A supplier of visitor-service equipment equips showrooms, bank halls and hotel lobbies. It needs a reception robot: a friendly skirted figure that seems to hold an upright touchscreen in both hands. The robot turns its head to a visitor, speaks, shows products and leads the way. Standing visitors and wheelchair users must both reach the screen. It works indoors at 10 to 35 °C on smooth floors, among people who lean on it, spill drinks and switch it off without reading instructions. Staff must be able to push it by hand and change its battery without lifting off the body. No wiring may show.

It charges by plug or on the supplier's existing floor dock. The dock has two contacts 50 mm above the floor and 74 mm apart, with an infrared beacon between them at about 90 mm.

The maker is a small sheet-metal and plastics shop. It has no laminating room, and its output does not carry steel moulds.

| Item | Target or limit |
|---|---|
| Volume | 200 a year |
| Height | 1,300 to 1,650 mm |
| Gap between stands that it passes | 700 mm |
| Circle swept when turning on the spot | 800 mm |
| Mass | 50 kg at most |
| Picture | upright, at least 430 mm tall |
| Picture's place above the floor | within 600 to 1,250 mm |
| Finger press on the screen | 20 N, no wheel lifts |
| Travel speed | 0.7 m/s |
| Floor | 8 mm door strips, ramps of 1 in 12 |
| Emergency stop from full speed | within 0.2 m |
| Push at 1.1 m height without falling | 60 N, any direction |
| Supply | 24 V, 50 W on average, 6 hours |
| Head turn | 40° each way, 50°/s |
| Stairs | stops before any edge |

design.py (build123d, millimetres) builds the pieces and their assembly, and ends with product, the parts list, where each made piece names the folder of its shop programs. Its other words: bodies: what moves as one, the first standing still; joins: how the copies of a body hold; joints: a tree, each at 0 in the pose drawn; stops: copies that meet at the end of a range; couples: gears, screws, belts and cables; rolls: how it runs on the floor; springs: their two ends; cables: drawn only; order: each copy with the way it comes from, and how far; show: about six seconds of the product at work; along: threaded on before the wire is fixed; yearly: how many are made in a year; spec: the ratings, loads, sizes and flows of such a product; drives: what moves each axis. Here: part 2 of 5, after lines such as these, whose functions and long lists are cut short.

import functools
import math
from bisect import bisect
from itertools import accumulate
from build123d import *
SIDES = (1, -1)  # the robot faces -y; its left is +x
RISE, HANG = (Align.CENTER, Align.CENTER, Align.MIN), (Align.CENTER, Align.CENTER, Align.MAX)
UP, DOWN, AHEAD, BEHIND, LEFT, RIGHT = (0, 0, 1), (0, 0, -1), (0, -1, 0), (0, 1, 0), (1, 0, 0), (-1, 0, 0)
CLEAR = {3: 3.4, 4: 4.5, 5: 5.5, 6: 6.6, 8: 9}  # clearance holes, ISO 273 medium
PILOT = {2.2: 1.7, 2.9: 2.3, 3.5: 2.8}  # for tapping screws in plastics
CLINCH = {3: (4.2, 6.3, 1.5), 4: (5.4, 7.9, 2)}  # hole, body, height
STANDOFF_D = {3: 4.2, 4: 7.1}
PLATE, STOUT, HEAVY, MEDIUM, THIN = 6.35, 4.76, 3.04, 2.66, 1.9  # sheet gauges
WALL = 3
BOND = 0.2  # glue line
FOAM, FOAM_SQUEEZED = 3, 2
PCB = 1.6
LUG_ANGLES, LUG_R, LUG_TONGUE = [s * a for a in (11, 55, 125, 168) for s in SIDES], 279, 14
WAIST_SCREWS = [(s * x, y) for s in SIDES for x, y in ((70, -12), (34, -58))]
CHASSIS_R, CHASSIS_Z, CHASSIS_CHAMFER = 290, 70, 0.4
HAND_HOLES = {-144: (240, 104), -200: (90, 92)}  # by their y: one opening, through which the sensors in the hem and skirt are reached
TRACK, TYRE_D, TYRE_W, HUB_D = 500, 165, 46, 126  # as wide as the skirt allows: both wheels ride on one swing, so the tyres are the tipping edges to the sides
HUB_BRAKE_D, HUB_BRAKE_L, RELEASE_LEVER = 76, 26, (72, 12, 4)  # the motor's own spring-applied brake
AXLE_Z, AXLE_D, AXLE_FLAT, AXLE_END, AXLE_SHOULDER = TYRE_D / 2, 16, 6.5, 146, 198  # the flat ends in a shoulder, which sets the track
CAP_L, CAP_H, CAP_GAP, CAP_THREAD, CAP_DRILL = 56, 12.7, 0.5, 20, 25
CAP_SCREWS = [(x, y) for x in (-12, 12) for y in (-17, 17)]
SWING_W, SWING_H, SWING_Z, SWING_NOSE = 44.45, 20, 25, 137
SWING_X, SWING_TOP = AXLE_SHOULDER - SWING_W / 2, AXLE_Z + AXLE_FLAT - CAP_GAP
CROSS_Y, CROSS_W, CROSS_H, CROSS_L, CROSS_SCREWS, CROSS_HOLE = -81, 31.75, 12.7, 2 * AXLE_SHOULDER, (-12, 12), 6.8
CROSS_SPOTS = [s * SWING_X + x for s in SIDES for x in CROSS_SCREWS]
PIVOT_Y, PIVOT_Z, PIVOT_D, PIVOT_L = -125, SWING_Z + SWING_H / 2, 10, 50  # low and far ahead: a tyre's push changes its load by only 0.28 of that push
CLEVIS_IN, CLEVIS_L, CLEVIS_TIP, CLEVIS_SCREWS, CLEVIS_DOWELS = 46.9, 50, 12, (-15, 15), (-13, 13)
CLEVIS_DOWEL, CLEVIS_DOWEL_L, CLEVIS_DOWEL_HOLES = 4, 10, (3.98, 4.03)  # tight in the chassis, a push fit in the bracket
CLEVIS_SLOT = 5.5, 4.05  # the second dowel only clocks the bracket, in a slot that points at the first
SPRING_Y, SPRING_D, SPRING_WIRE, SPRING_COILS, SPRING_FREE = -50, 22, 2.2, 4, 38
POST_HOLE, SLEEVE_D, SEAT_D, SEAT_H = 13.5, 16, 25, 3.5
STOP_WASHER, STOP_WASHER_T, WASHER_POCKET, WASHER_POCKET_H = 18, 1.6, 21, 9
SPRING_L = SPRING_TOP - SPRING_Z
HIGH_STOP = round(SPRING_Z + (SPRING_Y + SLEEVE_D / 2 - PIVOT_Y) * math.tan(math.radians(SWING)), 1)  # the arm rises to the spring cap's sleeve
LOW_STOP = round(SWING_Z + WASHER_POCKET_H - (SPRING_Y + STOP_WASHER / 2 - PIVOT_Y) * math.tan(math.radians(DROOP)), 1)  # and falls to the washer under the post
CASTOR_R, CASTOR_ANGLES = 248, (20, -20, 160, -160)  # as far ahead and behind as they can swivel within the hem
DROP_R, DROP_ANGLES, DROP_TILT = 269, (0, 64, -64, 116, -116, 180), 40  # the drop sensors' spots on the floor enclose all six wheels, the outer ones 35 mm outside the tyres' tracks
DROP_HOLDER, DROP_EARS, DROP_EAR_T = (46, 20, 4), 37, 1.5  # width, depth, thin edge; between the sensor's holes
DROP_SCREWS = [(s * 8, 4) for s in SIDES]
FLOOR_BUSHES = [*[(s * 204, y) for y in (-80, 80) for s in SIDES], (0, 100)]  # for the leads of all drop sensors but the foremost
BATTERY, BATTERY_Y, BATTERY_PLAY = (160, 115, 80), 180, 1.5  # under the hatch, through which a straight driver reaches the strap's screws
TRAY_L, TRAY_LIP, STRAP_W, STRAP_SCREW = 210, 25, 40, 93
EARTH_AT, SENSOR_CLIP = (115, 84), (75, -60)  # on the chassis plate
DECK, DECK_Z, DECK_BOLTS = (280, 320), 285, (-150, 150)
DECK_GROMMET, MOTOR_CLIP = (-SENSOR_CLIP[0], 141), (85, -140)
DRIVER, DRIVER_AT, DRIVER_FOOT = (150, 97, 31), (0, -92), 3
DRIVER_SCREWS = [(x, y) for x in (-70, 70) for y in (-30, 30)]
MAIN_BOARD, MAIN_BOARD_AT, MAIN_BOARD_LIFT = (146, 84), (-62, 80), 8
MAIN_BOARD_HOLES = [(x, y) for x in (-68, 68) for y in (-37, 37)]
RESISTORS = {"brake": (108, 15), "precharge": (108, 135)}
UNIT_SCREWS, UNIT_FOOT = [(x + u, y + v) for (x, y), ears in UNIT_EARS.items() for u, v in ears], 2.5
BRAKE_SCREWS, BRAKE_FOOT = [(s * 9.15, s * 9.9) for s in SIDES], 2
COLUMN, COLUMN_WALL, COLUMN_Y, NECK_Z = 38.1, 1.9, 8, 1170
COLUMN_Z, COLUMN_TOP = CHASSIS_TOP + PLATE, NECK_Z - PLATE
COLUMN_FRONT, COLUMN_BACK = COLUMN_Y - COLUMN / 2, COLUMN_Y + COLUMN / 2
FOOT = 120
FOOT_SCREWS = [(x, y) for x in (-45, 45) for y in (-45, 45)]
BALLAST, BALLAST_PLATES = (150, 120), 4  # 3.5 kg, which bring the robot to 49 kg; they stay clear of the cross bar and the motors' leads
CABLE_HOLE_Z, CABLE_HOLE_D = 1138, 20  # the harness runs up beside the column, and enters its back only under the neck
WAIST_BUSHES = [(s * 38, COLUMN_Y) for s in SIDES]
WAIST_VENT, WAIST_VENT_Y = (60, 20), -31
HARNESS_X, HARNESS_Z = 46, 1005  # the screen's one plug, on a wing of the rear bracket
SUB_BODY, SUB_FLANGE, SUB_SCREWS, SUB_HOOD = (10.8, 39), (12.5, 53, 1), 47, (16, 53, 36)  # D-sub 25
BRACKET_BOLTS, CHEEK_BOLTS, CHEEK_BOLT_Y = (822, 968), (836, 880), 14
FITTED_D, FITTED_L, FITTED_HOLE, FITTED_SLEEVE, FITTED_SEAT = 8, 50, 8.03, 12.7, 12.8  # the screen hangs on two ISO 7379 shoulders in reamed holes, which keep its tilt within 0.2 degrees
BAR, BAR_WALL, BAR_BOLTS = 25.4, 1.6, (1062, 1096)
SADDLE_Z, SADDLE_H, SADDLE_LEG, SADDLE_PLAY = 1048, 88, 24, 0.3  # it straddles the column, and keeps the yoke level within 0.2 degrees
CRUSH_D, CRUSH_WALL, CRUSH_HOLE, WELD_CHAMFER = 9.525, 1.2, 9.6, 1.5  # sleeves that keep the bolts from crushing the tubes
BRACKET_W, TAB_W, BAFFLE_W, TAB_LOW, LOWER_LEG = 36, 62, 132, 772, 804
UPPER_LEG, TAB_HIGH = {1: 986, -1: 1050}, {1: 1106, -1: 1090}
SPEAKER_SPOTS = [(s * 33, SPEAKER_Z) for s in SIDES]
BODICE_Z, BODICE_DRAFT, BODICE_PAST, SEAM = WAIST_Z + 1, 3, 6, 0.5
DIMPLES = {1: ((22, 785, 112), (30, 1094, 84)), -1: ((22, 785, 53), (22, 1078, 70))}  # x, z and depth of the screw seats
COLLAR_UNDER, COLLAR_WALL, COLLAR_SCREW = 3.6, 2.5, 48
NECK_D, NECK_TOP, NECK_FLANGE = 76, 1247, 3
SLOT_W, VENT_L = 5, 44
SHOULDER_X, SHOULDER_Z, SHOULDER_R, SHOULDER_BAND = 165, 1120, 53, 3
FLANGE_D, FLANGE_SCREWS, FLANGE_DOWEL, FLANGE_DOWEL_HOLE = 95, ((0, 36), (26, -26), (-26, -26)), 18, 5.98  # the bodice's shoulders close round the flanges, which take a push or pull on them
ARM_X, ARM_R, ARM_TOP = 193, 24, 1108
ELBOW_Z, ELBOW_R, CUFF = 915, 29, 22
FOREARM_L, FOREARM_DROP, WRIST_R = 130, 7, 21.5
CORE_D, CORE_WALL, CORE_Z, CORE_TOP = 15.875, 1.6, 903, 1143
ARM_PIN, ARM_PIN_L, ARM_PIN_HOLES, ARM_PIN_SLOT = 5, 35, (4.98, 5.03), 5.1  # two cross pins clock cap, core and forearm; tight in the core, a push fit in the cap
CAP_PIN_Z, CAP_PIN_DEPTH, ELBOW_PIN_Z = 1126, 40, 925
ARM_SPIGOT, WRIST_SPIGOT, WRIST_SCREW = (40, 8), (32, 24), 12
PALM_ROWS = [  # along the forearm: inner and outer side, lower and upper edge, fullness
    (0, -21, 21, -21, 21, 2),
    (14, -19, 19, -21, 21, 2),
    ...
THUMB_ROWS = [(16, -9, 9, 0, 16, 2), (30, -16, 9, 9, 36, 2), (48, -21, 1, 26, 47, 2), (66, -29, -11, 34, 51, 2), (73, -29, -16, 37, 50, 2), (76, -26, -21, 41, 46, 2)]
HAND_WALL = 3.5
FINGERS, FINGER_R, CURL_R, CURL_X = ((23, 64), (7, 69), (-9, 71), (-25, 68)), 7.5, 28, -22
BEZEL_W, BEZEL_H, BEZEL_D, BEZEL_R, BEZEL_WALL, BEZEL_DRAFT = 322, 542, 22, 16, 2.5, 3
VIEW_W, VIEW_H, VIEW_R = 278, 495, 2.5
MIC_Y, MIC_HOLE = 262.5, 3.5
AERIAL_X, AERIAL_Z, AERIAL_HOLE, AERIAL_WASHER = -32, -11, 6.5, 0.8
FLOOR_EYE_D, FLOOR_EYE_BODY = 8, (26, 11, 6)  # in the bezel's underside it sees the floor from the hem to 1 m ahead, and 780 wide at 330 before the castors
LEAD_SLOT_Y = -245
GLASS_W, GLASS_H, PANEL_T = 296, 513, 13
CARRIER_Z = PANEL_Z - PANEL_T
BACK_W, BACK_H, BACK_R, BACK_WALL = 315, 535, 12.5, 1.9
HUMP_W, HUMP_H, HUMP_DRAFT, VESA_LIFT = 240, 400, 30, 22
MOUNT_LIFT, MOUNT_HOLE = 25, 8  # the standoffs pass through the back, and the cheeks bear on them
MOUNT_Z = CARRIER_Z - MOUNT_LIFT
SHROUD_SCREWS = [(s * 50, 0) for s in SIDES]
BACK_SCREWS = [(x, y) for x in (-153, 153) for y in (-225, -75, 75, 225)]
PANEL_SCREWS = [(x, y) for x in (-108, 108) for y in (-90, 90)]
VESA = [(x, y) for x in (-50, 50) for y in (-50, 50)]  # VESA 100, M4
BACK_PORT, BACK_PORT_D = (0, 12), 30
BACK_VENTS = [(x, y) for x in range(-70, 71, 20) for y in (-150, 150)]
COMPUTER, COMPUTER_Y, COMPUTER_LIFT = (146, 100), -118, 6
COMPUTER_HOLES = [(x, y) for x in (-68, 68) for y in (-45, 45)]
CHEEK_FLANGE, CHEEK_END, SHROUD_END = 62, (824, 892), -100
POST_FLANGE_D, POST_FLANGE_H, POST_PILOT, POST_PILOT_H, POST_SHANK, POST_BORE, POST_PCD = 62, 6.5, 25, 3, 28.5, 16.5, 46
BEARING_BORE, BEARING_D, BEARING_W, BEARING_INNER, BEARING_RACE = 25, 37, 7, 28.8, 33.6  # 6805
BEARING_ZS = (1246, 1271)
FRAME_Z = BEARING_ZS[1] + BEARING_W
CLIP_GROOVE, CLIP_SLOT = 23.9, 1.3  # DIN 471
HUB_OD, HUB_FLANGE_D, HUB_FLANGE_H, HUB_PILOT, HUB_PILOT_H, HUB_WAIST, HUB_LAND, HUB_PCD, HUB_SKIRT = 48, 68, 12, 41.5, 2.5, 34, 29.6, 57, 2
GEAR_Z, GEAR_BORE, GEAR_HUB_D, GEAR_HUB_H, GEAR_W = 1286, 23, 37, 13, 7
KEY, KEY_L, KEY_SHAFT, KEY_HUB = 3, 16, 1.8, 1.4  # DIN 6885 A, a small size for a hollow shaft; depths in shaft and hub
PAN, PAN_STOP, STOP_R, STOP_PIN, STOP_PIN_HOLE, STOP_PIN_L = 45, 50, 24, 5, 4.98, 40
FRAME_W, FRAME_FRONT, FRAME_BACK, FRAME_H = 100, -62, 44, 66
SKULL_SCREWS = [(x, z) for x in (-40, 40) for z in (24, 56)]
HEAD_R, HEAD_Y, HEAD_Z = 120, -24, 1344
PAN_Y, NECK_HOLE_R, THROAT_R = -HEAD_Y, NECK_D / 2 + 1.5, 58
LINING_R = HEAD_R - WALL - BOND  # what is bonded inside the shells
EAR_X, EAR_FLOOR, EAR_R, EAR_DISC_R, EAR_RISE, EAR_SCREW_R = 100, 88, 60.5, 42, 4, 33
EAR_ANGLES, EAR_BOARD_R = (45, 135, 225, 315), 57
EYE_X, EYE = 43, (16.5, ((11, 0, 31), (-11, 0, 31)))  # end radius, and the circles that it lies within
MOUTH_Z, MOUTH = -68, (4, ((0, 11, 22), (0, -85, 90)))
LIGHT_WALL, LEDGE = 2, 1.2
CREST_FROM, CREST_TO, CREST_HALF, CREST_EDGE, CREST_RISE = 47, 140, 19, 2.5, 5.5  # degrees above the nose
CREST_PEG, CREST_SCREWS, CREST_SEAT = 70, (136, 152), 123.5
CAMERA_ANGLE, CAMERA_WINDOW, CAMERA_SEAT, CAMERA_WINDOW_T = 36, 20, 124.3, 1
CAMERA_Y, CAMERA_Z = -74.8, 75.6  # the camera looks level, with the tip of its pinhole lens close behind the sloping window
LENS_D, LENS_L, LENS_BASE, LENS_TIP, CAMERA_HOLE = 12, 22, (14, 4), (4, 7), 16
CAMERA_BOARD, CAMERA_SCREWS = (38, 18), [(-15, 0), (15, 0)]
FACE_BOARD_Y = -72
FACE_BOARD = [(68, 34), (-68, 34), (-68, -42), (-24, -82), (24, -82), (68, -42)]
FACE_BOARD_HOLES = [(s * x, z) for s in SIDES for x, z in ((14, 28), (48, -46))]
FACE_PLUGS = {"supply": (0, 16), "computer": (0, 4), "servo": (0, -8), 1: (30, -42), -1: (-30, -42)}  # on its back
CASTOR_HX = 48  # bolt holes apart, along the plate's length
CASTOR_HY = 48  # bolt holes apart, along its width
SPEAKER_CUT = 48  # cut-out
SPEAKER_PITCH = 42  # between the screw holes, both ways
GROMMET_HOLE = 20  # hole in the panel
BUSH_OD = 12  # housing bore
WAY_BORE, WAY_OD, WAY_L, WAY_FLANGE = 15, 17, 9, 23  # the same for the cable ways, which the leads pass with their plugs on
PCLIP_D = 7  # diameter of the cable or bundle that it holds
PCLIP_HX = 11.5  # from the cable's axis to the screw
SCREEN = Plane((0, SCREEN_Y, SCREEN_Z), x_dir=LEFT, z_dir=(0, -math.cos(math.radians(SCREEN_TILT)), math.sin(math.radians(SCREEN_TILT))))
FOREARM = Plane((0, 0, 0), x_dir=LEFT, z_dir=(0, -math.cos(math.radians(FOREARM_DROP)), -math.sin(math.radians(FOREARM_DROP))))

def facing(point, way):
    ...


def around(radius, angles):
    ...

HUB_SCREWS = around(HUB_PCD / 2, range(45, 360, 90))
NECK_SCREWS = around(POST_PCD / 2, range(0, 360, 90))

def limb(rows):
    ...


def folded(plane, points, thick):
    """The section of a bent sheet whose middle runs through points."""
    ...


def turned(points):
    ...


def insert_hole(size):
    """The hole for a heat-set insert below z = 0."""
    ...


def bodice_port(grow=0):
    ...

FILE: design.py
def make_upper_arm():
    """Hangs from z = 0."""
    low, spigot, bore = ELBOW_Z + CUFF - ARM_TOP, ARM_SPIGOT[0] / 2 - BOND, CORE_D / 2 + BOND
    end = low - ARM_SPIGOT[1] + 0.5
    with BuildPart() as arm:
        with BuildSketch(Plane.XZ):
            with BuildLine():
                Polyline((ARM_R, -44), (ARM_R, -1), (ARM_R - 1, 0), (bore, 0), (bore, -8), (ARM_R - 2.5, -8), (ARM_R - 2.5, low + 20), (bore, low + 4), (bore, end), (spigot - 1, end), (spigot, end + 1), (spigot, low), (ARM_R - 0.3, low))
                ThreePointArc((ARM_R - 0.3, low), (ARM_R + 0.6, -100), (ARM_R, -44))
            make_face()
        revolve(axis=Axis.Z)
    return arm.part


CORE_PINS = ((CAP_PIN_Z, LEFT), (ELBOW_PIN_Z, BEHIND))


def make_arm_core():
    with BuildPart() as core:
        with BuildSketch():
            Circle(CORE_D / 2)
            Circle(CORE_D / 2 - CORE_WALL, mode=Mode.SUBTRACT)
        extrude(amount=CORE_TOP - CORE_Z)
        with Locations(*[facing((0, 0, z - CORE_Z), along) for z, along in CORE_PINS]):
            Hole(ARM_PIN_HOLES[0] / 2)
    return core.part


WRIST_SEAT = FOREARM.location * facing((0, 1.5 - WRIST_R, FOREARM_L - WRIST_SCREW), AHEAD)


def make_forearm():
    """About the elbow's centre."""
    with BuildPart() as forearm:
        with BuildSketch(Plane(FOREARM.origin, x_dir=FOREARM.y_dir * -1, z_dir=LEFT)):
            with BuildLine():
                CenterArc((0, 0), ELBOW_R, 90, -90)
                Spline((ELBOW_R, 0), (ELBOW_R - 3.5, -60), (WRIST_R, SEAM - FOREARM_L), tangents=((0, -1), (-0.06, -1)))
                Polyline((WRIST_R, SEAM - FOREARM_L), (0, SEAM - FOREARM_L), (0, ELBOW_R))
            make_face()
        revolve(axis=Axis(FOREARM.origin, FOREARM.z_dir))
        Cone(ELBOW_R - 1.5, ARM_R + 0.3, CUFF, align=RISE)
        with Locations((0, 0, CUFF)):
            Cylinder(ARM_R + 0.3, 20, align=RISE, mode=Mode.SUBTRACT)
            Cylinder(ARM_SPIGOT[0] / 2, ARM_SPIGOT[1], align=HANG, mode=Mode.SUBTRACT)
            Cylinder(CORE_D / 2 + BOND, ELBOW_Z + CUFF - CORE_Z, align=HANG, mode=Mode.SUBTRACT)
            Box(ARM_PIN_SLOT, ARM_PIN_L + 2, ELBOW_Z + CUFF - ELBOW_PIN_Z + ARM_PIN / 2 + 1, align=HANG, mode=Mode.SUBTRACT)
        with Locations(FOREARM.offset(FOREARM_L)):
            Cylinder(WRIST_SPIGOT[0] / 2, FOREARM_L - 28, align=HANG, mode=Mode.SUBTRACT)
        with Locations(WRIST_SEAT):
            Cylinder(3.8, 10, align=RISE, mode=Mode.SUBTRACT)
            Cylinder(1.9, 8, align=HANG, mode=Mode.SUBTRACT)
    return forearm.part


def make_left_hand():
    """About the wrist, z along the forearm; the fingers curl in to the screen's edge."""
    with BuildPart() as hand:
        add(limb(PALM_ROWS))
        add(limb(THUMB_ROWS))
        for height, knuckle in FINGERS:
            with BuildSketch(Plane.XY.offset(knuckle)):
                with Locations((CURL_X + CURL_R, height)):
                    Circle(FINGER_R)
            revolve(axis=Axis((CURL_X, 0, knuckle), AHEAD), revolution_arc=90)
            with Locations(Location((CURL_X, height, knuckle + CURL_R), (0, 90, 0))):
                Sphere(FINGER_R + 0.2)
        r, long = WRIST_SPIGOT[0] / 2 - 0.2, WRIST_SPIGOT[1]
        add(turned([(0, 0), (r, 0), (r, 1 - long), (r - 1, -long), (0, -long)]))
        add(limb([(max(z, HAND_WALL), x0 + HAND_WALL, x1 - HAND_WALL, y0 + HAND_WALL, y1 - HAND_WALL, power) for z, x0, x1, y0, y1, power in PALM_ROWS[:-1]]), mode=Mode.SUBTRACT)
        with Locations(*[(s * 8, 0, HAND_WALL + 1) for s in SIDES]):  # the resin drains here
            Cylinder(4, 40, align=HANG, mode=Mode.SUBTRACT)
        with Locations(facing((0, -WRIST_R, -WRIST_SCREW), BEHIND)):
            Cylinder(PILOT[3.5] / 2, 20, align=RISE, mode=Mode.SUBTRACT)
    return hand.part


def make_right_hand():
    with BuildPart() as hand:
        add(mirror(make_left_hand(), about=Plane.YZ, mode=Mode.PRIVATE))
    return hand.part


# Head


def on_head(angle, radius):
    """Looking outward, at an angle above the nose."""
    way = Vector(0, -math.cos(math.radians(angle)), math.sin(math.radians(angle)))
    return Location(Plane(way * radius, x_dir=LEFT, z_dir=way))


def ear(side):
    """On the floor of an ear's well, x to the back."""
    return Location(Plane((side * EAR_FLOOR, 0, 0), x_dir=BEHIND, z_dir=(side, 0, 0)))


def oval(end, circles, grow):
    with BuildSketch() as shape:
        for (x, y, radius), mode in zip(circles, (Mode.ADD, Mode.INTERSECT)):
            with Locations(Location((x, y), 45)):
                Circle(radius + grow, mode=mode)
        fillet(shape.vertices().filter_by(lambda v: all(abs(math.dist((v.X, v.Y), (x, y)) - radius - grow) < 0.01 for x, y, radius in circles)), end + grow)
    return shape.sketch


def eye_outline(grow=0, sides=SIDES):
    return Sketch([Pos(s * EYE_X, 0) * oval(*EYE, grow).face() for s in sides])


def mouth_outline(grow=0):
    return Pos(0, MOUTH_Z) * oval(*MOUTH, grow)


def forward(shape, start):
    """The prism of an outline on the face, from y = start forward."""
    return Compound([Solid.extrude(Plane.XZ.offset(-start) * face, (0, -HEAD_R, 0)) for face in shape.faces()])


def ball(radius):
    return Rot(0, 90, 0) * Solid.make_sphere(radius, angle1=-90)


def head_half(side):
    """The front (1) or back (-1) of the hollow head, cut flat for the ears."""
    with BuildPart() as shell:
        add(ball(HEAD_R))
        add(ball(HEAD_R - WALL), mode=Mode.SUBTRACT)
        with Locations((0, -side * (HEAD_R + SEAM / 2), 0)):
            Box(2 * EAR_X, 2 * HEAD_R, 3 * HEAD_R, mode=Mode.INTERSECT)
        extrude(Plane.XY.offset(-90) * neck_opening(side), amount=40, dir=DOWN, mode=Mode.SUBTRACT)
    return shell.part


def neck_opening(side):
    """Seen from above. The skull's is a slot, so that it slides on from behind."""
    with BuildSketch() as opening:
        if side > 0:
            with Locations((0, PAN_Y - NECK_HOLE_R + THROAT_R)):
                Circle(THROAT_R)
            Rectangle(3 * THROAT_R, 40, mode=Mode.INTERSECT)
        else:
            SlotCenterPoint((0, PAN_Y / 2), (0, PAN_Y), 2 * NECK_HOLE_R)
    return opening.sketch


def lens_blank(shape):
    with BuildPart() as lens:
        add(ball(HEAD_R + 0.3))
        add(ball(HEAD_R - WALL), mode=Mode.SUBTRACT)
        add(forward(shape, -40), mode=Mode.INTERSECT)
    return lens.part


CREST_PEG_AT, CREST_PEG_HOLE = on_head(CREST_PEG, HEAD_R).position, 5.6
CAMERA = Location(Plane((0, CAMERA_Y, CAMERA_Z), x_dir=LEFT, z_dir=AHEAD))


def camera_lens(grow=0):
    return turned([(0, 0), (LENS_D / 2 + grow, 0), (LENS_D / 2 + grow, LENS_L - LENS_TIP[1]), (LENS_TIP[0] / 2 + grow, LENS_L), (0, LENS_L)])


def make_face_shell():
    with BuildPart() as face:
        add(head_half(1))
        for shape in (eye_outline(), mouth_outline()):
            add(forward(shape, -60), mode=Mode.SUBTRACT)
        with Locations(CAMERA):
            Cylinder(CAMERA_HOLE / 2, 50, align=RISE, mode=Mode.SUBTRACT)
        with Locations(CREST_PEG_AT):
            Cylinder(CREST_PEG_HOLE / 2, 20, mode=Mode.SUBTRACT)
    return face.part


def make_skull():
    with BuildPart() as skull:
        add(head_half(-1))
        with Locations(*[on_head(a, HEAD_R) for a in CREST_SCREWS]):
            Cylinder(CLEAR[3] / 2, 20, mode=Mode.SUBTRACT)
    return skull.part


def make_light_box():
    """Bonded behind the face, where the lenses on its ledges locate it; it carries the face board, and leads its light to eyes and mouth."""
    with BuildPart() as box:
        with BuildSketch(Plane.XZ.offset(-FACE_BOARD_Y)):
            Polygon(*FACE_BOARD[::-1], align=None)
            for x, z, wide, high in ((0, -16, 18, 76), *((*FACE_PLUGS[s], 14, 10) for s in SIDES)):  # room for the plugs' pins
                with Locations((x, z)):
                    RectangleRounded(wide, high, 3, mode=Mode.SUBTRACT)
        extrude(amount=LIGHT_WALL, dir=AHEAD)
        posts = [facing((x, FACE_BOARD_Y, z), AHEAD) for x, z in FACE_BOARD_HOLES]
        with Locations(*posts):
            Cylinder(3.5, 11, align=RISE)
            Cylinder(PILOT[2.9] / 2, 11, align=RISE, mode=Mode.SUBTRACT)
        for shape in (eye_outline, mouth_outline):
            add(forward(shape(LIGHT_WALL), FACE_BOARD_Y))
            add(forward(shape(-LEDGE), FACE_BOARD_Y), mode=Mode.SUBTRACT)
        add(ball(LINING_R), mode=Mode.INTERSECT)
        fillet(box.edges().filter_by(lambda edge: (edge @ 0.5).length > LINING_R - 0.01), 0.6)
    return box.part


def make_camera_holder():
    """Holds the camera level; its snout locates it in the face."""
    bore, pocket, deep = LENS_D / 2 + 0.3, LENS_BASE[0] / 2 + 0.5, LENS_BASE[1] + 0.5
    with BuildPart() as snout:
        Cylinder(CAMERA_HOLE / 2 - BOND, 50, align=RISE)
        add(CAMERA.inverse() * ball(HEAD_R - 0.5), mode=Mode.INTERSECT)
    with BuildPart() as holder:
        with BuildSketch():
            RectangleRounded(CAMERA_BOARD[0], CAMERA_BOARD[1] + 2, 5)
        extrude(amount=50)
        add(CAMERA.inverse() * ball(LINING_R), mode=Mode.INTERSECT)
        add(snout.part)
        add(turned([(0, 0), (pocket, 0), (pocket, deep), (bore, deep + 2), (bore, 50), (0, 50)]), mode=Mode.SUBTRACT)
        fillet(holder.edges(Select.LAST).filter_by(GeomType.BSPLINE), 0.4)
        with Locations(*CAMERA_SCREWS):
            Cylinder(PILOT[2.2] / 2, 6, align=RISE, mode=Mode.SUBTRACT)
    return holder.part


def make_skull_block():
    """Bonded inside the skull, pinned there through the holes of the crest's screws; the head frame and the crest are screwed to it."""
    seat, middle = Plane.XZ.offset(-PAN_Y - FRAME_BACK), FRAME_Z - HEAD_Z + sum(z for _, z in SKULL_SCREWS) / 4
    with BuildPart() as block:
        with BuildSketch(seat):
            with Locations(*[(x, middle) for x in {x for x, _ in SKULL_SCREWS}]):
                RectangleRounded(14, 48, 4)
            with Locations((0, middle - 24)):
                RectangleRounded(10, 142, 3, align=(Align.CENTER, Align.MIN))
        extrude(amount=60, dir=BEHIND)
        with BuildSketch(seat):
            with Locations((0, middle)):
                Rectangle(80, 40)
        extrude(amount=4, dir=BEHIND)
        add(ball(LINING_R), mode=Mode.INTERSECT)
        with Locations(*[seat.location * Pos(x, FRAME_Z + z - HEAD_Z) for x, z in SKULL_SCREWS]):
            add(insert_hole(4), mode=Mode.SUBTRACT)
        with Locations(*[on_head(a, HEAD_R) for a in CREST_SCREWS]):
            Cylinder(PILOT[2.9] / 2, 15, align=HANG, mode=Mode.SUBTRACT)
    return block.part


def make_ear_bracket():
    """Bonded inside a shell, on a jig that holds it by its screw holes and the shell by its rim; the ear's four screws join the face's bracket to the skull's."""
    with BuildPart() as bracket:
        with Locations((SEAM / 2, 0, 0)):
            Box(HEAD_R, 2 * HEAD_R, 4, align=(Align.MIN, Align.CENTER, Align.MAX))
        add(Pos(0, 0, -EAR_FLOOR) * ball(LINING_R), mode=Mode.INTERSECT)
        Cylinder(80, 10, mode=Mode.INTERSECT)
        Cylinder(16, 10, mode=Mode.SUBTRACT)
        with Locations(*[(x, y) for x, y in around(EAR_SCREW_R, EAR_ANGLES) if x > 0]):
            Cylinder(4, 11, align=HANG)
            Cylinder(PILOT[2.9] / 2, 11, align=HANG, mode=Mode.SUBTRACT)
    return bracket.part


def make_eye_lens():
    return lens_blank(eye_outline(-BOND, (1,)))


def make_mouth_lens():
    return lens_blank(mouth_outline(-BOND))


def make_crest():
    start, half = CREST_FROM - CREST_HALF - 2, (HEAD_R + CREST_EDGE) * math.sin(math.radians(CREST_HALF))
    with BuildPart() as crest:
        with BuildSketch(Plane((0, 0, 0), x_dir=on_head(start, 1).position, z_dir=on_head(start + 90, 1).position)):
            with BuildLine():
                crown = ThreePointArc(*around(HEAD_R + CREST_EDGE, [-CREST_HALF]), (HEAD_R + CREST_RISE, 0), *around(HEAD_R + CREST_EDGE, [CREST_HALF]))
                under = CenterArc((0, 0), HEAD_R + 0.05, -CREST_HALF, 2 * CREST_HALF)
                Line(crown @ 0, under @ 0)
                Line(crown @ 1, under @ 1)
            make_face()
        revolve(axis=Axis((0, 0, 0), RIGHT), revolution_arc=CREST_TO + CREST_FROM - 2 * start)
        for angle, align in ((CREST_FROM, Align.MAX), (CREST_TO, Align.MIN)):
            with BuildSketch(on_head(angle, HEAD_R - 25)):
                Rectangle(3 * half, 1.5 * half, align=(Align.CENTER, align))
                Circle(half + 0.2, mode=Mode.SUBTRACT)
            extrude(amount=35, mode=Mode.SUBTRACT)
        with Locations(CREST_PEG_AT + Vector(0, 0, 2)):
            Cylinder(2.5, 8, align=HANG)
        with Locations(on_head(CAMERA_ANGLE, CAMERA_SEAT)):
            Cylinder(CAMERA_WINDOW / 2 + BOND, 10, align=RISE, mode=Mode.SUBTRACT)
            Cylinder(CAMERA_WINDOW / 2 - LEDGE, 10, align=HANG, mode=Mode.SUBTRACT)
        add(CAMERA * camera_lens(0.5), mode=Mode.SUBTRACT)
        with Locations(*[on_head(a, CREST_SEAT - 0.05) for a in CREST_SCREWS]):
            Cylinder(3.2, 10, align=RISE, mode=Mode.SUBTRACT)
            Cylinder(CLEAR[3] / 2, 10, align=HANG, mode=Mode.SUBTRACT)
    return crest.part


def make_camera_window():
    with BuildPart() as window:
        Cylinder(CAMERA_WINDOW / 2, CAMERA_WINDOW_T, align=RISE)
    return window.part


EAR_RIM, EAR_BORE, EAR_CATCH, EAR_FLANGE = EAR_X - EAR_FLOOR - PCB, EAR_DISC_R - 2, 6.5, 2.5  # above the ear board


def make_ear_ring():
    """A light guide that stands on the ear board."""
    r, top, groove = EAR_R - 0.3, EAR_RIM + EAR_RISE, EAR_BORE + 1.2
    with BuildPart() as ring:
        with BuildSketch(Plane.XZ):
            with BuildLine():
                Polyline((EAR_DISC_R, top), (EAR_DISC_R, top - 2), (EAR_BORE, top - 2), (EAR_BORE, EAR_CATCH), (groove, EAR_CATCH), (groove, EAR_FLANGE), (EAR_SCREW_R - 5, EAR_FLANGE), (EAR_SCREW_R - 5, 0))
                Polyline((EAR_SCREW_R - 5, 0), (EAR_DISC_R + 2, 0), (EAR_DISC_R + 2, top - 2.5), (r - 2, EAR_RIM - 1.5), (r - 2, 3), (r, 3), (r, EAR_RIM))
                ThreePointArc((r, EAR_RIM), ((r + EAR_DISC_R) / 2 + 1, top - 1), (EAR_DISC_R, top))
            make_face()
        revolve(axis=Axis.Z)
        with Locations(*around(EAR_SCREW_R, EAR_ANGLES)):
            Cylinder(1.6, 10, mode=Mode.SUBTRACT)
    return ring.part


def make_ear_disc():
    """Four hooks snap it into the ring, over the screws; a blade in the notch prises them out over their 45 degree backs."""
    r, seat, hook, tip = EAR_DISC_R - 0.3, EAR_RIM + EAR_RISE - 2, EAR_BORE - 0.1, EAR_FLANGE + 0.6
    with BuildPart() as disc:
        with BuildSketch(Plane.XZ):
            with BuildLine():
                Polyline((r, seat + 2), (r, seat), (hook - 1.2, seat), (hook - 1.2, seat + 0.8))
                RadiusArc((hook - 1.2, seat + 0.8), (0, seat + 4.5), -205)
                Line((0, seat + 4.5), (0, seat + 6.5))
                RadiusArc((0, seat + 6.5), (r, seat + 2), 195.5)
            make_face()
        revolve(axis=Axis.Z)
        for angle in EAR_ANGLES:
            with BuildSketch(Plane.XZ.rotated((0, 0, angle + 40))):
                Polygon((hook - 1, seat + 0.5), (hook - 1, tip), (hook - 0.3, tip), (hook + 0.8, EAR_CATCH - 1.1), (hook + 0.8, EAR_CATCH - 0.75), (hook, EAR_CATCH + 0.05), (hook, seat + 0.5), align=None)
            revolve(axis=Axis.Z, revolution_arc=10)
        with Locations((r, 0, seat)):
            Box(2, 6, 6, mode=Mode.SUBTRACT)  # the notch, at the back
    return disc.part


def circuit_board(shape, holes):
    with BuildPart() as board:
        extrude(shape, amount=PCB, dir=UP)
        with Locations(*holes):
            Hole(1.6)
    return board.part


def make_ear_board():
    return circuit_board(Face(Wire.make_circle(EAR_BOARD_R)), around(EAR_SCREW_R, EAR_ANGLES))


def make_face_board():
    return circuit_board(Face(Wire.make_polygon(FACE_BOARD)), FACE_BOARD_HOLES)


def make_chassis_board():
    return circuit_board(Face.make_rect(*MAIN_BOARD), MAIN_BOARD_HOLES)


# Screen


def bezel_body(wall=0, past=0):
    spread = 2 * (past * math.tan(math.radians(BEZEL_DRAFT)) - wall)
    with BuildPart() as body:
        with BuildSketch(Plane.XY.offset(-BEZEL_D - past)):
            RectangleRounded(BEZEL_W + spread, BEZEL_H + spread, BEZEL_R + spread / 2)
        extrude(amount=BEZEL_D + past - wall, taper=BEZEL_DRAFT)
        fillet(body.edges().group_by(Axis.Z)[-1], BEZEL_WALL + 1.5 - wall)
    return body.part


def view_outline():
    with BuildSketch() as view:
        RectangleRounded(VIEW_W, VIEW_H, VIEW_R)
    return view.sketch


AERIAL = Location((AERIAL_X, -BEZEL_H / 2 + (BEZEL_D + AERIAL_Z) * math.tan(math.radians(BEZEL_DRAFT)), AERIAL_Z), (90 - BEZEL_DRAFT, 0, 0))
FLOOR_EYE = Pos(-AERIAL_X, 0) * AERIAL


def make_bezel():
    with BuildPart() as bezel:
        add(bezel_body())
        add(bezel_body(BEZEL_WALL, 1), mode=Mode.SUBTRACT)
        extrude(view_outline(), amount=-5, mode=Mode.SUBTRACT)
        with Locations((0, MIC_Y)):
            Cylinder(MIC_HOLE / 2, 8, mode=Mode.SUBTRACT)
        with Locations(AERIAL):
            Cylinder(AERIAL_HOLE / 2, 8, mode=Mode.SUBTRACT)
        with Locations(FLOOR_EYE):
            Cylinder((FLOOR_EYE_D + BOND) / 2, 8, mode=Mode.SUBTRACT)
    return bezel.part


def make_bezel_block():
    """All eight are bonded inside the bezel while screwed to a spare carrier as jig; z = 0 bears on the carrier."""
    with BuildPart() as block:
        Box(7.6, 30, -BEZEL_WALL - CARRIER_Z, align=HANG)
        chamfer(block.edges().group_by(Axis.Z)[0].filter_by(Axis.Y), 1.2)
        add(insert_hole(3), mode=Mode.SUBTRACT)
    return block.part


def make_panel_gasket():
    with BuildPart() as gasket:
        with BuildSketch():
            RectangleRounded(GLASS_W, GLASS_H, 2)
            RectangleRounded(VIEW_W + 3, VIEW_H + 3, VIEW_R, mode=Mode.SUBTRACT)
        extrude(amount=-FOAM)
    return gasket.part


def back_outline():
    with BuildSketch() as back:
        RectangleRounded(BACK_W, BACK_H, BACK_R)
    return back.sketch


def make_panel_carrier():
    computer = [(x, y + COMPUTER_Y) for x, y in COMPUTER_HOLES]
    with BuildPart() as carrier:
        with BuildSketch():
            add(back_outline())
            for spots, hole in ((BACK_SCREWS + PANEL_SCREWS, CLEAR[3]), (VESA, STANDOFF_D[4]), (computer, STANDOFF_D[3])):
                with Locations(*spots):
                    Circle(hole / 2, mode=Mode.SUBTRACT)
            for y, wide, high in ((160, 190, 100), (-212, 190, 56), (0, 60, 60)):
                with Locations((0, y)):
                    RectangleRounded(wide, high, 12, mode=Mode.SUBTRACT)
            with Locations((0, 230)):  # the microphone's lead passes here
                SlotOverall(72, 12, rotation=90, mode=Mode.SUBTRACT)
            with Locations((AERIAL_X, LEAD_SLOT_Y), (0, LEAD_SLOT_Y)):  # and those of aerial and floor sensor
                SlotOverall(38, 12, rotation=90, mode=Mode.SUBTRACT)
        extrude(amount=-THIN)
    return carrier.part


def back_body(wall=0, margin=0):
    """The screen's back lying on its rim, hump up: with wall = 0 the shape that the sheet is drawn over."""
    grow = 2 * wall * math.tan(math.radians(45 - HUMP_DRAFT / 2))
    with BuildPart() as body:
        with BuildSketch(Plane.XY.offset(wall)):
            RectangleRounded(HUMP_W + grow, HUMP_H + grow, 36 + grow / 2)
        extrude(amount=VESA_LIFT - THIN, taper=HUMP_DRAFT)
        fillet(body.edges().group_by(Axis.Z)[-1], 5 + wall)
        with Locations((0, 0, wall)):
            Box(BACK_W + margin, BACK_H + margin, 10, align=HANG)
    return body.part


def back_openings():
    with BuildSketch() as openings:
        with Locations(BACK_PORT):
            Circle(BACK_PORT_D / 2)
        with Locations(*BACK_VENTS):
            SlotOverall(VENT_L, SLOT_W, rotation=90)
    return openings.sketch


def make_screen_back():
    with BuildPart() as back:
        add(back_body(BACK_WALL, 4))
        extrude(back_outline(), amount=40, mode=Mode.INTERSECT)
        add(back_body(0, 8), mode=Mode.SUBTRACT)
        extrude(back_openings(), amount=40, mode=Mode.SUBTRACT)
        for spots, hole in ((BACK_SCREWS, CLEAR[3]), (VESA, MOUNT_HOLE)):
            with Locations(*spots):
                Cylinder(hole / 2, 40, align=RISE, mode=Mode.SUBTRACT)
    return back.part


def on_screen(y, z):
    """A point of the robot's side view, in the screen's frame."""
    spot = SCREEN.to_local_coords(Vector(0, y, z))
    return spot.Y, spot.Z


def cheek_line(side):
    web, flange = side * (COLUMN + MEDIUM) / 2, MOUNT_Z - MEDIUM / 2
    return [(web, -290), (web, flange), (side * CHEEK_FLANGE, flange)]


def cheek(side):
    root, ends = MOUNT_Z - 12, [on_screen(COLUMN_BACK, z) for z in CHEEK_END]
    with BuildPart() as part:
        extrude(folded(Plane.XZ, cheek_line(side), MEDIUM), amount=200, both=True)
        with BuildSketch(Plane.YZ) as side_view:
            Polygon((-CHEEK_FLANGE, 0), (-CHEEK_FLANGE, root), *ends, (CHEEK_FLANGE, root), (CHEEK_FLANGE, 0), align=None)
            fillet(side_view.vertices().sort_by(Axis.Y)[:2], 6)
            with Locations(*[on_screen(CHEEK_BOLT_Y, z) for z in CHEEK_BOLTS]):
                Circle(FITTED_HOLE / 2, mode=Mode.SUBTRACT)
            for y, z, radius in ((-135, 876, 28), (-62, 868, 20)):
                with Locations(on_screen(y, z)):
                    Circle(radius, mode=Mode.SUBTRACT)
        extrude(amount=100, both=True, mode=Mode.INTERSECT)
        for spots, hole in ((VESA, CLEAR[4]), (SHROUD_SCREWS, 3)):
            with Locations(*[(x, y, MOUNT_Z) for x, y in spots]):
                Cylinder(hole / 2, 10, mode=Mode.SUBTRACT)
    return part.part


def make_left_cheek():
    return cheek(1)


def make_right_cheek():
    return cheek(-1)


def make_shroud():
    """Hides the cheeks and cables between screen and bodice; it has screws of its own, and clears those that carry the screen."""
    end, seat = SCREEN.location.inverse() * Plane.XZ.offset(-SHROUD_END).location, MOUNT_Z - MEDIUM
    with BuildPart() as shroud:
        extrude(end * bodice_port(-1.5), amount=140)
        with Locations((0, 0, seat)):
            Box(300, 300, 100, align=RISE, mode=Mode.SUBTRACT)
        with BuildSketch(Plane.XY.offset(seat)):
            RectangleRounded(2 * CHEEK_FLANGE + 2, 152, 8)
            for spots, hole in ((VESA, 10), (SHROUD_SCREWS, CLEAR[3])):
                with Locations(*spots):
                    Circle(hole / 2, mode=Mode.SUBTRACT)
        extrude(amount=-WALL)
        extrude(end * bodice_port(-4), amount=140, mode=Mode.SUBTRACT)
    return shroud.part


# Chassis and running gear


def on_chassis(radius, angles, offsets=((0, 0),)):
    """Spots about a place at a radius ahead, turned by each of the angles."""
    return [tuple(Vector(x, y - radius).rotate(Axis.Z, a))[:2] for a in angles for x, y in offsets]


CASTOR_SPOTS = on_chassis(CASTOR_R, CASTOR_ANGLES)
CASTOR_SCREWS = [(x + u * CASTOR_HX / 2, y + v * CASTOR_HY / 2) for x, y in CASTOR_SPOTS for u in SIDES for v in SIDES]

CHASSIS_TAPS = {4: [(SENSOR_CLIP[0] + PCLIP_HX, SENSOR_CLIP[1])], 5: [*[(s * STRAP_SCREW, BATTERY_Y) for s in SIDES], EARTH_AT], 6: CASTOR_SCREWS}
FOOT_SPOTS, CLEVIS_SPOTS = [(x, y + COLUMN_Y) for x, y in FOOT_SCREWS], [(s * SWING_X, PIVOT_Y + y) for s in SIDES for y in CLEVIS_SCREWS]
DOWEL_SPOTS, DROP_SPOTS = [(s * SWING_X + x, PIVOT_Y) for s in SIDES for x in CLEVIS_DOWELS], on_chassis(DROP_R, DROP_ANGLES, DROP_SCREWS)
CHASSIS_HOLES = {
    CLEAR[3]: DROP_SPOTS,
    CLEAR[5]: on_chassis(LUG_R, LUG_ANGLES),
    CLEAR[6]: [(s * SWING_X, SPRING_Y) for s in SIDES],
    CLEAR[8]: FOOT_SPOTS + CLEVIS_SPOTS,
    CLEVIS_DOWEL_HOLES[0]: DOWEL_SPOTS,
    WAY_OD: FLOOR_BUSHES,
}
WHEEL_NOTCH = [(MOTOR_CLIP[0] - PCLIP_D / 2, CAP_L + 12), (AXLE_SHOULDER - 4, HUB_BRAKE_D + 16), ((TRACK - TYRE_W) / 2 - 7, TYRE_D + 15)]  # lead and axle cap, brake and tyre come out downward


def make_chassis_plate():
    with BuildPart() as plate:
        with BuildSketch() as flat:
            Circle(CHASSIS_R)
            for start, long in WHEEL_NOTCH:
                with PolarLocations(start, 2):
                    Rectangle(CHASSIS_R, long, align=(Align.MIN, Align.CENTER), mode=Mode.SUBTRACT)
            fillet([v for v in flat.vertices() if abs(v.Y) > 1], 5)
            for y, size in HAND_HOLES.items():
                with Locations((0, y)):
                    Rectangle(*size, mode=Mode.SUBTRACT)
            fillet(flat.face().inner_wires()[0].vertices(), 20)
            for hole, spots in (CHASSIS_HOLES | CHASSIS_TAPS).items():
                with Locations(*spots):
                    Circle(hole / 2, mode=Mode.SUBTRACT)
        extrude(amount=PLATE)
        sides = plate.faces().filter_by(Plane.XY)
        chamfer([edge for side in sides for wire in side.wires() if len(wire.edges()) > 1 for edge in wire.edges()], CHASSIS_CHAMFER)  # the outline and the hand hole
    return plate.part


def make_swing_arm():
    """Its underside is z = 0, under the axle at y = 0. The axle's seat is reamed parallel to the pivot, and lies open on top."""
    top = SWING_TOP - SWING_Z
    with BuildPart() as arm:
        with Locations((0, CAP_L / 2, 0)):
            Box(SWING_W, SWING_NOSE + CAP_L / 2, SWING_H, align=(Align.CENTER, Align.MAX, Align.MIN))
        Box(SWING_W, CAP_L, top, align=RISE)
        for y, z, bore in ((0, AXLE_Z, AXLE_D), (PIVOT_Y, PIVOT_Z, BUSH_OD)):
            with Locations(facing((0, y, z - SWING_Z), LEFT)):
                Hole(bore / 2)
            with Locations(*[facing((s * SWING_W / 2, y, z - SWING_Z), (-s, 0, 0)) for s in SIDES]):
                Cone(bore / 2 + 0.4, bore / 2, 0.4, align=RISE, mode=Mode.SUBTRACT)
        with Locations(*[(x, y, top) for x, y in CAP_SCREWS]):
            Cylinder(4, CAP_THREAD, align=HANG, mode=Mode.SUBTRACT)
            Cylinder(3.4, CAP_DRILL, align=HANG, mode=Mode.SUBTRACT)
        with Locations((0, SPRING_Y)):
            Hole(POST_HOLE / 2)
            Cylinder(WASHER_POCKET / 2, WASHER_POCKET_H, align=RISE, mode=Mode.SUBTRACT)
        with Locations(*[(x, CROSS_Y) for x in CROSS_SCREWS]):
            Hole(CROSS_HOLE / 2)
    return arm.part


def make_cross_bar():
    """Makes one swing of both arms: the wheels rise and fall together, and the robot can't heel on its springs."""
    with BuildPart() as bar:
        Box(CROSS_L, CROSS_W, CROSS_H, align=RISE)
        with Locations(*[(x, 0) for x in CROSS_SPOTS]):
            Hole(3)
    return bar.part


def make_axle_cap():
    """Lies on the axle's flat, against its shoulder; the flat stands proud of the arm, so that the screws, at 6 N m, squeeze the axle into its seat."""
    with BuildPart() as cap:
        Box(SWING_W, CAP_L, CAP_H, align=RISE)
        with Locations(*CAP_SCREWS):
            Hole(CLEAR[8] / 2)
    return cap.part


CLEVIS_H = CHASSIS_Z - PIVOT_Z
CLEVIS_LINE = [(s * (CLEVIS_IN + HEAVY) / 2, z) for s, z in ((-1, CLEVIS_H + CLEVIS_TIP), (-1, HEAVY / 2), (1, HEAVY / 2), (1, CLEVIS_H + CLEVIS_TIP))]
CLEVIS_HOLES = ((1, PIVOT_D + 0.03), (-1, 8.2))  # the shoulder passes the outer lug and seats on the inner one


def make_pivot_bracket():
    """Hangs under the chassis on two screws and two dowels; its lugs taper to clear the castor."""
    with BuildPart() as bracket:
        extrude(folded(Plane.XZ, CLEVIS_LINE, HEAVY), amount=CLEVIS_L / 2, both=True)
        with BuildSketch(Plane.YZ):
            side = [(CLEVIS_L / 2, 0), (CLEVIS_L / 2, 14), (CLEVIS_TIP, CLEVIS_H + CLEVIS_TIP)]
            Polygon(*side, *[(-y, z) for y, z in side[::-1]], align=None)
        extrude(amount=CLEVIS_IN, both=True, mode=Mode.INTERSECT)
        with Locations(*[(0, y) for y in CLEVIS_SCREWS]):
            Hole(CLEAR[8] / 2)
        with Locations((CLEVIS_DOWELS[0], 0)):
            Hole(CLEVIS_DOWEL_HOLES[1] / 2)
        with BuildSketch():
            with Locations((CLEVIS_DOWELS[1], 0)):
                SlotOverall(*CLEVIS_SLOT)
        extrude(amount=HEAVY, mode=Mode.SUBTRACT)
        for side, hole in CLEVIS_HOLES:
            with Locations(facing((0, 0, CLEVIS_H), (side, 0, 0))):
                Cylinder(hole / 2, CLEVIS_IN, align=RISE, mode=Mode.SUBTRACT)
    return bracket.part


DROP_RISE = DROP_HOLDER[1] * math.tan(math.radians(DROP_TILT))
DROP_SEAT = Location((0, 0, -DROP_HOLDER[2] - DROP_RISE / 2), (180 - DROP_TILT, 0, 0))


def make_drop_holder():
    """A wedge under the chassis, which aims a drop sensor at the floor just outside the hem."""
    wide, deep, thin = DROP_HOLDER
    with BuildPart() as holder:
        with BuildSketch(Plane.YZ):
            Polygon((-deep / 2, 0), (-deep / 2, -thin), (deep / 2, -thin - DROP_RISE), (deep / 2, 0), align=None)
        extrude(amount=wide / 2, both=True)
        chamfer(holder.edges().sort_by(Axis.Z)[0], 2)
        with Locations(*DROP_SCREWS, *[DROP_SEAT * Pos(s * DROP_EARS / 2, 0) for s in SIDES]):
            Cylinder(PILOT[2.9] / 2, 10.5, align=HANG, mode=Mode.SUBTRACT)
    return holder.part


SPRING_POST_L = HIGH_STOP - LOW_STOP
SPRING_CAP_L = CHASSIS_Z - HIGH_STOP
SPRING_CAP = [(SEAT_D / 2 - 0.4, 0), (SEAT_D / 2, 0.4), (SEAT_D / 2, SEAT_H), (SLEEVE_D / 2, SEAT_H), (SLEEVE_D / 2, SPRING_CAP_L - 0.4), (SLEEVE_D / 2 - 0.4, SPRING_CAP_L)]


def crush_sleeve(length):
    with BuildPart() as sleeve:
        Cylinder(CRUSH_D / 2, length, align=RISE)
        Hole(CRUSH_D / 2 - CRUSH_WALL)
    return sleeve.part


def make_spring_post():
    return crush_sleeve(SPRING_POST_L)


def make_spring_cap():
    return turned([(CLEAR[6] / 2, 0), *SPRING_CAP, (CLEAR[6] / 2, SPRING_CAP_L)])


def make_wheel_spring():
    return turned([(SPRING_D / 2 - SPRING_WIRE, 0), (SPRING_D / 2, 0), (SPRING_D / 2, SPRING_L), (SPRING_D / 2 - SPRING_WIRE, SPRING_L)])


TRAY_LINE = [(s * (BATTERY[1] + BATTERY_PLAY + THIN) / 2, z) for s, z in ((-1, TRAY_LIP), (-1, THIN / 2), (1, THIN / 2), (1, TRAY_LIP))]
STRAP_TOP, STRAP_LEG = BATTERY[2] + FOAM_SQUEEZED + THIN / 2, (BATTERY[0] + BATTERY_PLAY + THIN) / 2
STRAP_LINE = [(-TRAY_L / 2, THIN / 2), (-STRAP_LEG, THIN / 2), (-STRAP_LEG, STRAP_TOP), (STRAP_LEG, STRAP_TOP), (STRAP_LEG, THIN / 2), (TRAY_L / 2, THIN / 2)]


def make_battery_tray():
    with BuildPart() as tray:
        extrude(folded(Plane.YZ, TRAY_LINE, THIN), amount=TRAY_L / 2, both=True)
        fillet(tray.edges().filter_by(Axis.Y).group_by(Axis.Z)[-1], 6)
        with Locations(*[(s * STRAP_SCREW, 0) for s in SIDES]):
            Hole(CLEAR[5] / 2)
    return tray.part


def make_battery_strap():
    with BuildPart() as strap:
        extrude(folded(Plane.XZ, STRAP_LINE, THIN), amount=STRAP_W / 2, both=True)
        ends = strap.edges().filter_by(Axis.Z).group_by(Axis.X)
        fillet(ends[0] + ends[-1], 6)
        with Locations(*[(s * STRAP_SCREW, 0) for s in SIDES]):
            Hole(CLEAR[5] / 2)
    return strap.part


def make_battery_pad():
    with BuildPart() as pad:
        with BuildSketch():
            RectangleRounded(BATTERY[0] - 20, STRAP_W - 4, 3)
        extrude(amount=-FOAM)
    return pad.part


def shifted(spot, offsets):
    return [(spot[0] + x, spot[1] + y) for x, y in offsets]


MAIN_BOARD_SPOTS, BRAKE_SPOTS = shifted(MAIN_BOARD_AT, MAIN_BOARD_HOLES), [hole for spot in RESISTORS.values() for hole in shifted(spot, BRAKE_SCREWS)]
DECK_NUTS = [*UNIT_SCREWS, *shifted(DRIVER_AT, DRIVER_SCREWS), *[(s * (MOTOR_CLIP[0] + PCLIP_HX), MOTOR_CLIP[1]) for s in SIDES]]


def make_deck():
    holes = [([(0, y) for y in DECK_BOLTS], CLEAR[6]), ([DECK_GROMMET], GROMMET_HOLE), (MAIN_BOARD_SPOTS, STANDOFF_D[3]), (BRAKE_SPOTS, CLINCH[3][0]), (DECK_NUTS, CLINCH[4][0])]
    with BuildPart() as deck:
        with BuildSketch():
            RectangleRounded(*DECK, 10)
            for spots, hole in holes:
                with Locations(*spots):
                    Circle(hole / 2, mode=Mode.SUBTRACT)
        extrude(amount=THIN)
    return deck.part


# Frame

COLUMN_BOLTS = [((0, -COLUMN / 2, z), BEHIND) for z in (*[DECK_Z + y for y in DECK_BOLTS], *BRACKET_BOLTS, *BAR_BOLTS)]  # mouth and way in
FITTED_BOLTS = [((-COLUMN / 2, CHEEK_BOLT_Y - COLUMN_Y, z), LEFT) for z in CHEEK_BOLTS]
SLEEVE_SEATS = {CRUSH_HOLE: COLUMN_BOLTS, FITTED_SEAT: FITTED_BOLTS}
CABLE_MOUTH = ((0, COLUMN / 2, CABLE_HOLE_Z), AHEAD)
TUBE_R = 3


def sleeve_seat(hole, length):
    """A hole through a tube, chamfered at both ends for welds that are dressed flush."""
    r, c = hole / 2, WELD_CHAMFER
    return turned([(0, 0), (r + c, 0), (r, c), (r, length - c), (r + c, length), (0, length)])


def make_column():
    with BuildPart() as column:
        with BuildSketch(Plane.XY.offset(COLUMN_Z)):
            RectangleRounded(COLUMN, COLUMN, TUBE_R)
            offset(amount=-COLUMN_WALL, mode=Mode.SUBTRACT)
        extrude(amount=COLUMN_TOP - COLUMN_Z)
        with Locations(facing(*CABLE_MOUTH)):
            Cylinder(CABLE_HOLE_D / 2, 2 * COLUMN_WALL, align=RISE, mode=Mode.SUBTRACT)
        for hole, mouths in SLEEVE_SEATS.items():
            with Locations(*[facing(*mouth) for mouth in mouths]):
                add(sleeve_seat(hole, COLUMN), mode=Mode.SUBTRACT)
    return column.part


def make_column_foot():
    with BuildPart() as foot:
        with BuildSketch():
            RectangleRounded(FOOT, FOOT, 10)
            Circle(10, mode=Mode.SUBTRACT)
            with Locations(*FOOT_SCREWS):
                Circle(CLEAR[8] / 2, mode=Mode.SUBTRACT)
        extrude(amount=PLATE)
    return foot.part


def make_ballast_plate():
    """Hangs under the chassis on the column's foot screws."""
    with BuildPart() as ballast:
        with BuildSketch():
            RectangleRounded(*BALLAST, 10)
            with Locations(*FOOT_SCREWS):
                Circle(CLEAR[8] / 2, mode=Mode.SUBTRACT)
        extrude(amount=PLATE)
    return ballast.part


def make_waist_plate():
    with BuildPart() as plate:
        with BuildSketch():
            with Locations((0, -16)):
                RectangleRounded(160, 112, 40)
            with Locations((0, COLUMN_Y)):
                RectangleRounded(COLUMN + 0.2, COLUMN + 0.2, TUBE_R, mode=Mode.SUBTRACT)
            with Locations(*WAIST_BUSHES):
                Circle(WAY_OD / 2, mode=Mode.SUBTRACT)
            with Locations((0, WAIST_VENT_Y)):
                SlotOverall(*WAIST_VENT, mode=Mode.SUBTRACT)
            with Locations(*WAIST_SCREWS):
                Circle(2.5, mode=Mode.SUBTRACT)
        extrude(amount=PLATE)
    return plate.part


def make_neck_plate():
    with BuildPart() as plate:
        with BuildSketch() as flat:
            Circle(NECK_D / 2 + 5)
            SlotCenterToCenter(2 * COLLAR_SCREW, 16)
            fillet([v for v in flat.vertices() if abs(v.X) < COLLAR_SCREW - 1 and abs(v.Y) > 1], 4)
            Circle(POST_PILOT / 2 + 0.15, mode=Mode.SUBTRACT)
            with Locations(*NECK_SCREWS):
                Circle(2.5, mode=Mode.SUBTRACT)
            with Locations(*[(s * COLLAR_SCREW, 0) for s in SIDES]):
                Circle(CLEAR[4] / 2, mode=Mode.SUBTRACT)
        extrude(amount=PLATE)
    return plate.part


BAR_L = 2 * (SHOULDER_X - PLATE)


def make_shoulder_bar():
    with BuildPart() as bar:
        with BuildSketch(Plane.YZ):
            RectangleRounded(BAR, BAR, TUBE_R)
            offset(amount=-BAR_WALL, mode=Mode.SUBTRACT)
        extrude(amount=BAR_L / 2, both=True)
    return bar.part


def make_column_sleeve():
    return crush_sleeve(COLUMN)


def make_cheek_sleeve():
    """Both are reamed in one jig, once they are welded into the column."""
    with BuildPart() as sleeve:
        Cylinder(FITTED_SLEEVE / 2, COLUMN, align=RISE)
        Hole(FITTED_HOLE / 2)
    return sleeve.part


SADDLE_LINE = [(s * (COLUMN + SADDLE_PLAY + MEDIUM) / 2, y) for s, y in ((-1, SADDLE_LEG), (-1, -MEDIUM / 2), (1, -MEDIUM / 2), (1, SADDLE_LEG))]


def make_bar_saddle():
    """Welded behind the shoulder bar; y = 0 bears on the column's front."""
    with BuildPart() as saddle:
        extrude(folded(Plane.XY, SADDLE_LINE, MEDIUM), amount=SADDLE_H, dir=UP)
        fillet(saddle.edges().filter_by(Axis.X).group_by(Axis.Y)[-1], 4)
        with Locations(*[facing((0, 0, z - SADDLE_Z), AHEAD) for z in BAR_BOLTS]):
            Cylinder(CLEAR[6] / 2, 10, mode=Mode.SUBTRACT)
    return saddle.part


def make_arm_flange():
    with BuildPart() as flange:
        with BuildSketch():
            Circle(FLANGE_D / 2)
            with Locations(*FLANGE_SCREWS):
                Circle(CLEAR[5] / 2, mode=Mode.SUBTRACT)
            with Locations((0, FLANGE_DOWEL)):
                Circle(FLANGE_DOWEL_HOLE / 2, mode=Mode.SUBTRACT)
        extrude(amount=-PLATE)
    return flange.part


def bracket_line(side):
    """The middle of the front (1) or rear (-1) bodice bracket, drawn facing -y."""
    web = (COLUMN_FRONT if side > 0 else -COLUMN_BACK) - THIN / 2
    low, high = (WALL + THIN / 2 - depth for _, _, depth in DIMPLES[side])
    return [(low, TAB_LOW), (low, LOWER_LEG), (web, LOWER_LEG), (web, UPPER_LEG[side]), (high, UPPER_LEG[side]), (high, TAB_HIGH[side])]


SPEAKER_SCREWS = [(x + u * SPEAKER_PITCH / 2, z + v * SPEAKER_PITCH / 2) for x, z in SPEAKER_SPOTS for u in SIDES for v in SIDES]
BAFFLE_Y = WALL - DIMPLES[1][1][2]


def bodice_bracket(side):
    line = bracket_line(side)
    with BuildPart() as bracket:
        extrude(folded(Plane.YZ, line, THIN), amount=70, both=True)
        with BuildSketch(Plane.XZ.offset(-10)):
            with Locations((0, TAB_LOW)):
                Rectangle(BRACKET_W, TAB_HIGH[side] - TAB_LOW, align=(Align.CENTER, Align.MIN))
                RectangleRounded(TAB_W, LOWER_LEG - TAB_LOW - 7, 4, align=(Align.CENTER, Align.MIN))
            with Locations((0, TAB_HIGH[side])):
                RectangleRounded(BAFFLE_W if side > 0 else TAB_W, TAB_HIGH[side] - UPPER_LEG[side] - 7, 4, align=(Align.CENTER, Align.MAX))
            holes = [([(s * x, z) for x, z, _ in DIMPLES[side] for s in SIDES], CLINCH[4][0]), ([(0, z) for z in BRACKET_BOLTS], CLEAR[6])]
            if side > 0:
                holes += [(SPEAKER_SPOTS, SPEAKER_CUT), (SPEAKER_SCREWS, CLINCH[3][0])]
            else:
                with Locations((-HARNESS_X - 14, HARNESS_Z)):
                    RectangleRounded(HARNESS_X + 14, SUB_SCREWS + 17, 4, align=(Align.MIN, Align.CENTER))
                with Locations((-HARNESS_X, HARNESS_Z)):
                    RectangleRounded(SUB_BODY[0] + 0.6, SUB_BODY[1] + 0.6, 2, mode=Mode.SUBTRACT)
                holes += [([(-HARNESS_X, HARNESS_Z + s * SUB_SCREWS / 2) for s in SIDES], CLINCH[3][0])]
            for spots, hole in holes:
                with Locations(*spots):
                    Circle(hole / 2, mode=Mode.SUBTRACT)
        extrude(amount=150, mode=Mode.INTERSECT)
    return bracket.part


def make_front_bracket():
    return bodice_bracket(1)


def make_rear_bracket():
    return bodice_bracket(-1)


# Neck mechanism

POST_TOP = GEAR_Z + GEAR_HUB_H + GEAR_W - NECK_Z
POST_OUTSIDE = [  # from the pilot's end; z = 0 lies on the neck plate
    (POST_PILOT / 2 - 0.5, -POST_PILOT_H),
    (POST_PILOT / 2, 0.5 - POST_PILOT_H),
    (POST_PILOT / 2, 0),
    (POST_FLANGE_D / 2, 0),
    (POST_FLANGE_D / 2, POST_FLANGE_H - 0.5),
    (POST_FLANGE_D / 2 - 0.5, POST_FLANGE_H),
    (POST_SHANK / 2 + 2, POST_FLANGE_H),
    (POST_SHANK / 2, POST_FLANGE_H + 2),
    (POST_SHANK / 2, BEARING_ZS[0] - NECK_Z),
    (BEARING_BORE / 2 - 0.007, BEARING_ZS[0] - NECK_Z),  # g6: the inner rings stand still, and slide on by hand
    (BEARING_BORE / 2 - 0.007, GEAR_Z - NECK_Z - 0.4),
    (BEARING_BORE / 2 - 0.4, GEAR_Z - NECK_Z),
    (GEAR_BORE / 2 - 0.015, GEAR_Z - NECK_Z),
    (GEAR_BORE / 2 - 0.015, POST_TOP - 0.5),
    (GEAR_BORE / 2 - 0.5, POST_TOP),
]
SET_SCREW_Z, SET_SCREW_L, BUSH_SEAT = GEAR_HUB_H / 2, 6, WAY_L + 1
KEY_SEAT = Location(Plane((GEAR_BORE / 2 - KEY_SHAFT, 0, POST_TOP - (GEAR_HUB_H + GEAR_W) / 2), x_dir=UP, z_dir=LEFT))


def make_neck_post():
    with BuildPart() as post:
        add(turned([(POST_BORE / 2, -POST_PILOT_H), *POST_OUTSIDE, (POST_BORE / 2, POST_TOP)]))
        groove = FRAME_Z - NECK_Z
        add(turned([(CLIP_GROOVE / 2, groove), (BEARING_BORE, groove), (BEARING_BORE, groove + CLIP_SLOT), (CLIP_GROOVE / 2, groove + CLIP_SLOT)]), mode=Mode.SUBTRACT)
        with Locations(facing((0, 0, -POST_PILOT_H), UP), facing((0, 0, POST_TOP), DOWN)):
            Cylinder(WAY_OD / 2, BUSH_SEAT, align=RISE, mode=Mode.SUBTRACT)
        with BuildSketch(KEY_SEAT):
            SlotOverall(KEY_L, KEY)
        extrude(amount=KEY, mode=Mode.SUBTRACT)
        with Locations(*NECK_SCREWS):
            Hole(CLEAR[5] / 2)
    return post.part


HUB_LOW = BEARING_ZS[0] - HUB_SKIRT - FRAME_Z  # z = 0 carries the head frame
HUB_OUTSIDE = [
    (HUB_OD / 2 - 0.5, HUB_LOW),
    (HUB_OD / 2, HUB_LOW + 0.5),
    (HUB_OD / 2, -HUB_FLANGE_H),
    (HUB_FLANGE_D / 2 - 0.5, -HUB_FLANGE_H),
    (HUB_FLANGE_D / 2, 0.5 - HUB_FLANGE_H),
    (HUB_FLANGE_D / 2, 0),
    (HUB_PILOT / 2, 0),
    (HUB_PILOT / 2, HUB_PILOT_H - 0.5),
    (HUB_PILOT / 2 - 0.5, HUB_PILOT_H),
]
HUB_SEAT = BEARING_D / 2 - 0.007  # M7
HUB_INSIDE = [  # two seats for 6805 bearings, and between them a land that keeps the spacer in line
    (HUB_SEAT + 0.5, HUB_PILOT_H),
    (HUB_SEAT, HUB_PILOT_H - 0.5),
    (HUB_SEAT, -BEARING_W),
    (HUB_WAIST / 2, -BEARING_W),
    (HUB_WAIST / 2, -BEARING_W - 2),
    (HUB_LAND / 2, -BEARING_W - 2),
    (HUB_LAND / 2, HUB_LOW + HUB_SKIRT + BEARING_W + 2),
    (HUB_WAIST / 2, HUB_LOW + HUB_SKIRT + BEARING_W + 2),
    (HUB_WAIST / 2, HUB_LOW + HUB_SKIRT + BEARING_W),
    (HUB_SEAT, HUB_LOW + HUB_SKIRT + BEARING_W),
    (HUB_SEAT, HUB_LOW + 0.5),
    (HUB_SEAT + 0.5, HUB_LOW),
]


def make_head_hub():
    with BuildPart() as hub:
        add(turned(HUB_OUTSIDE + HUB_INSIDE))
        with Locations(*HUB_SCREWS):
            Cylinder(2, HUB_FLANGE_H, align=HANG, mode=Mode.SUBTRACT)
        with Locations((0, STOP_R)):
            Cylinder(STOP_PIN_HOLE / 2, HUB_FLANGE_H + 2, align=HANG, mode=Mode.SUBTRACT)
            with Locations((0, 0, -HUB_FLANGE_H - 2)):
                Cone(0, 2, 1.2, align=HANG, mode=Mode.SUBTRACT)
    return hub.part
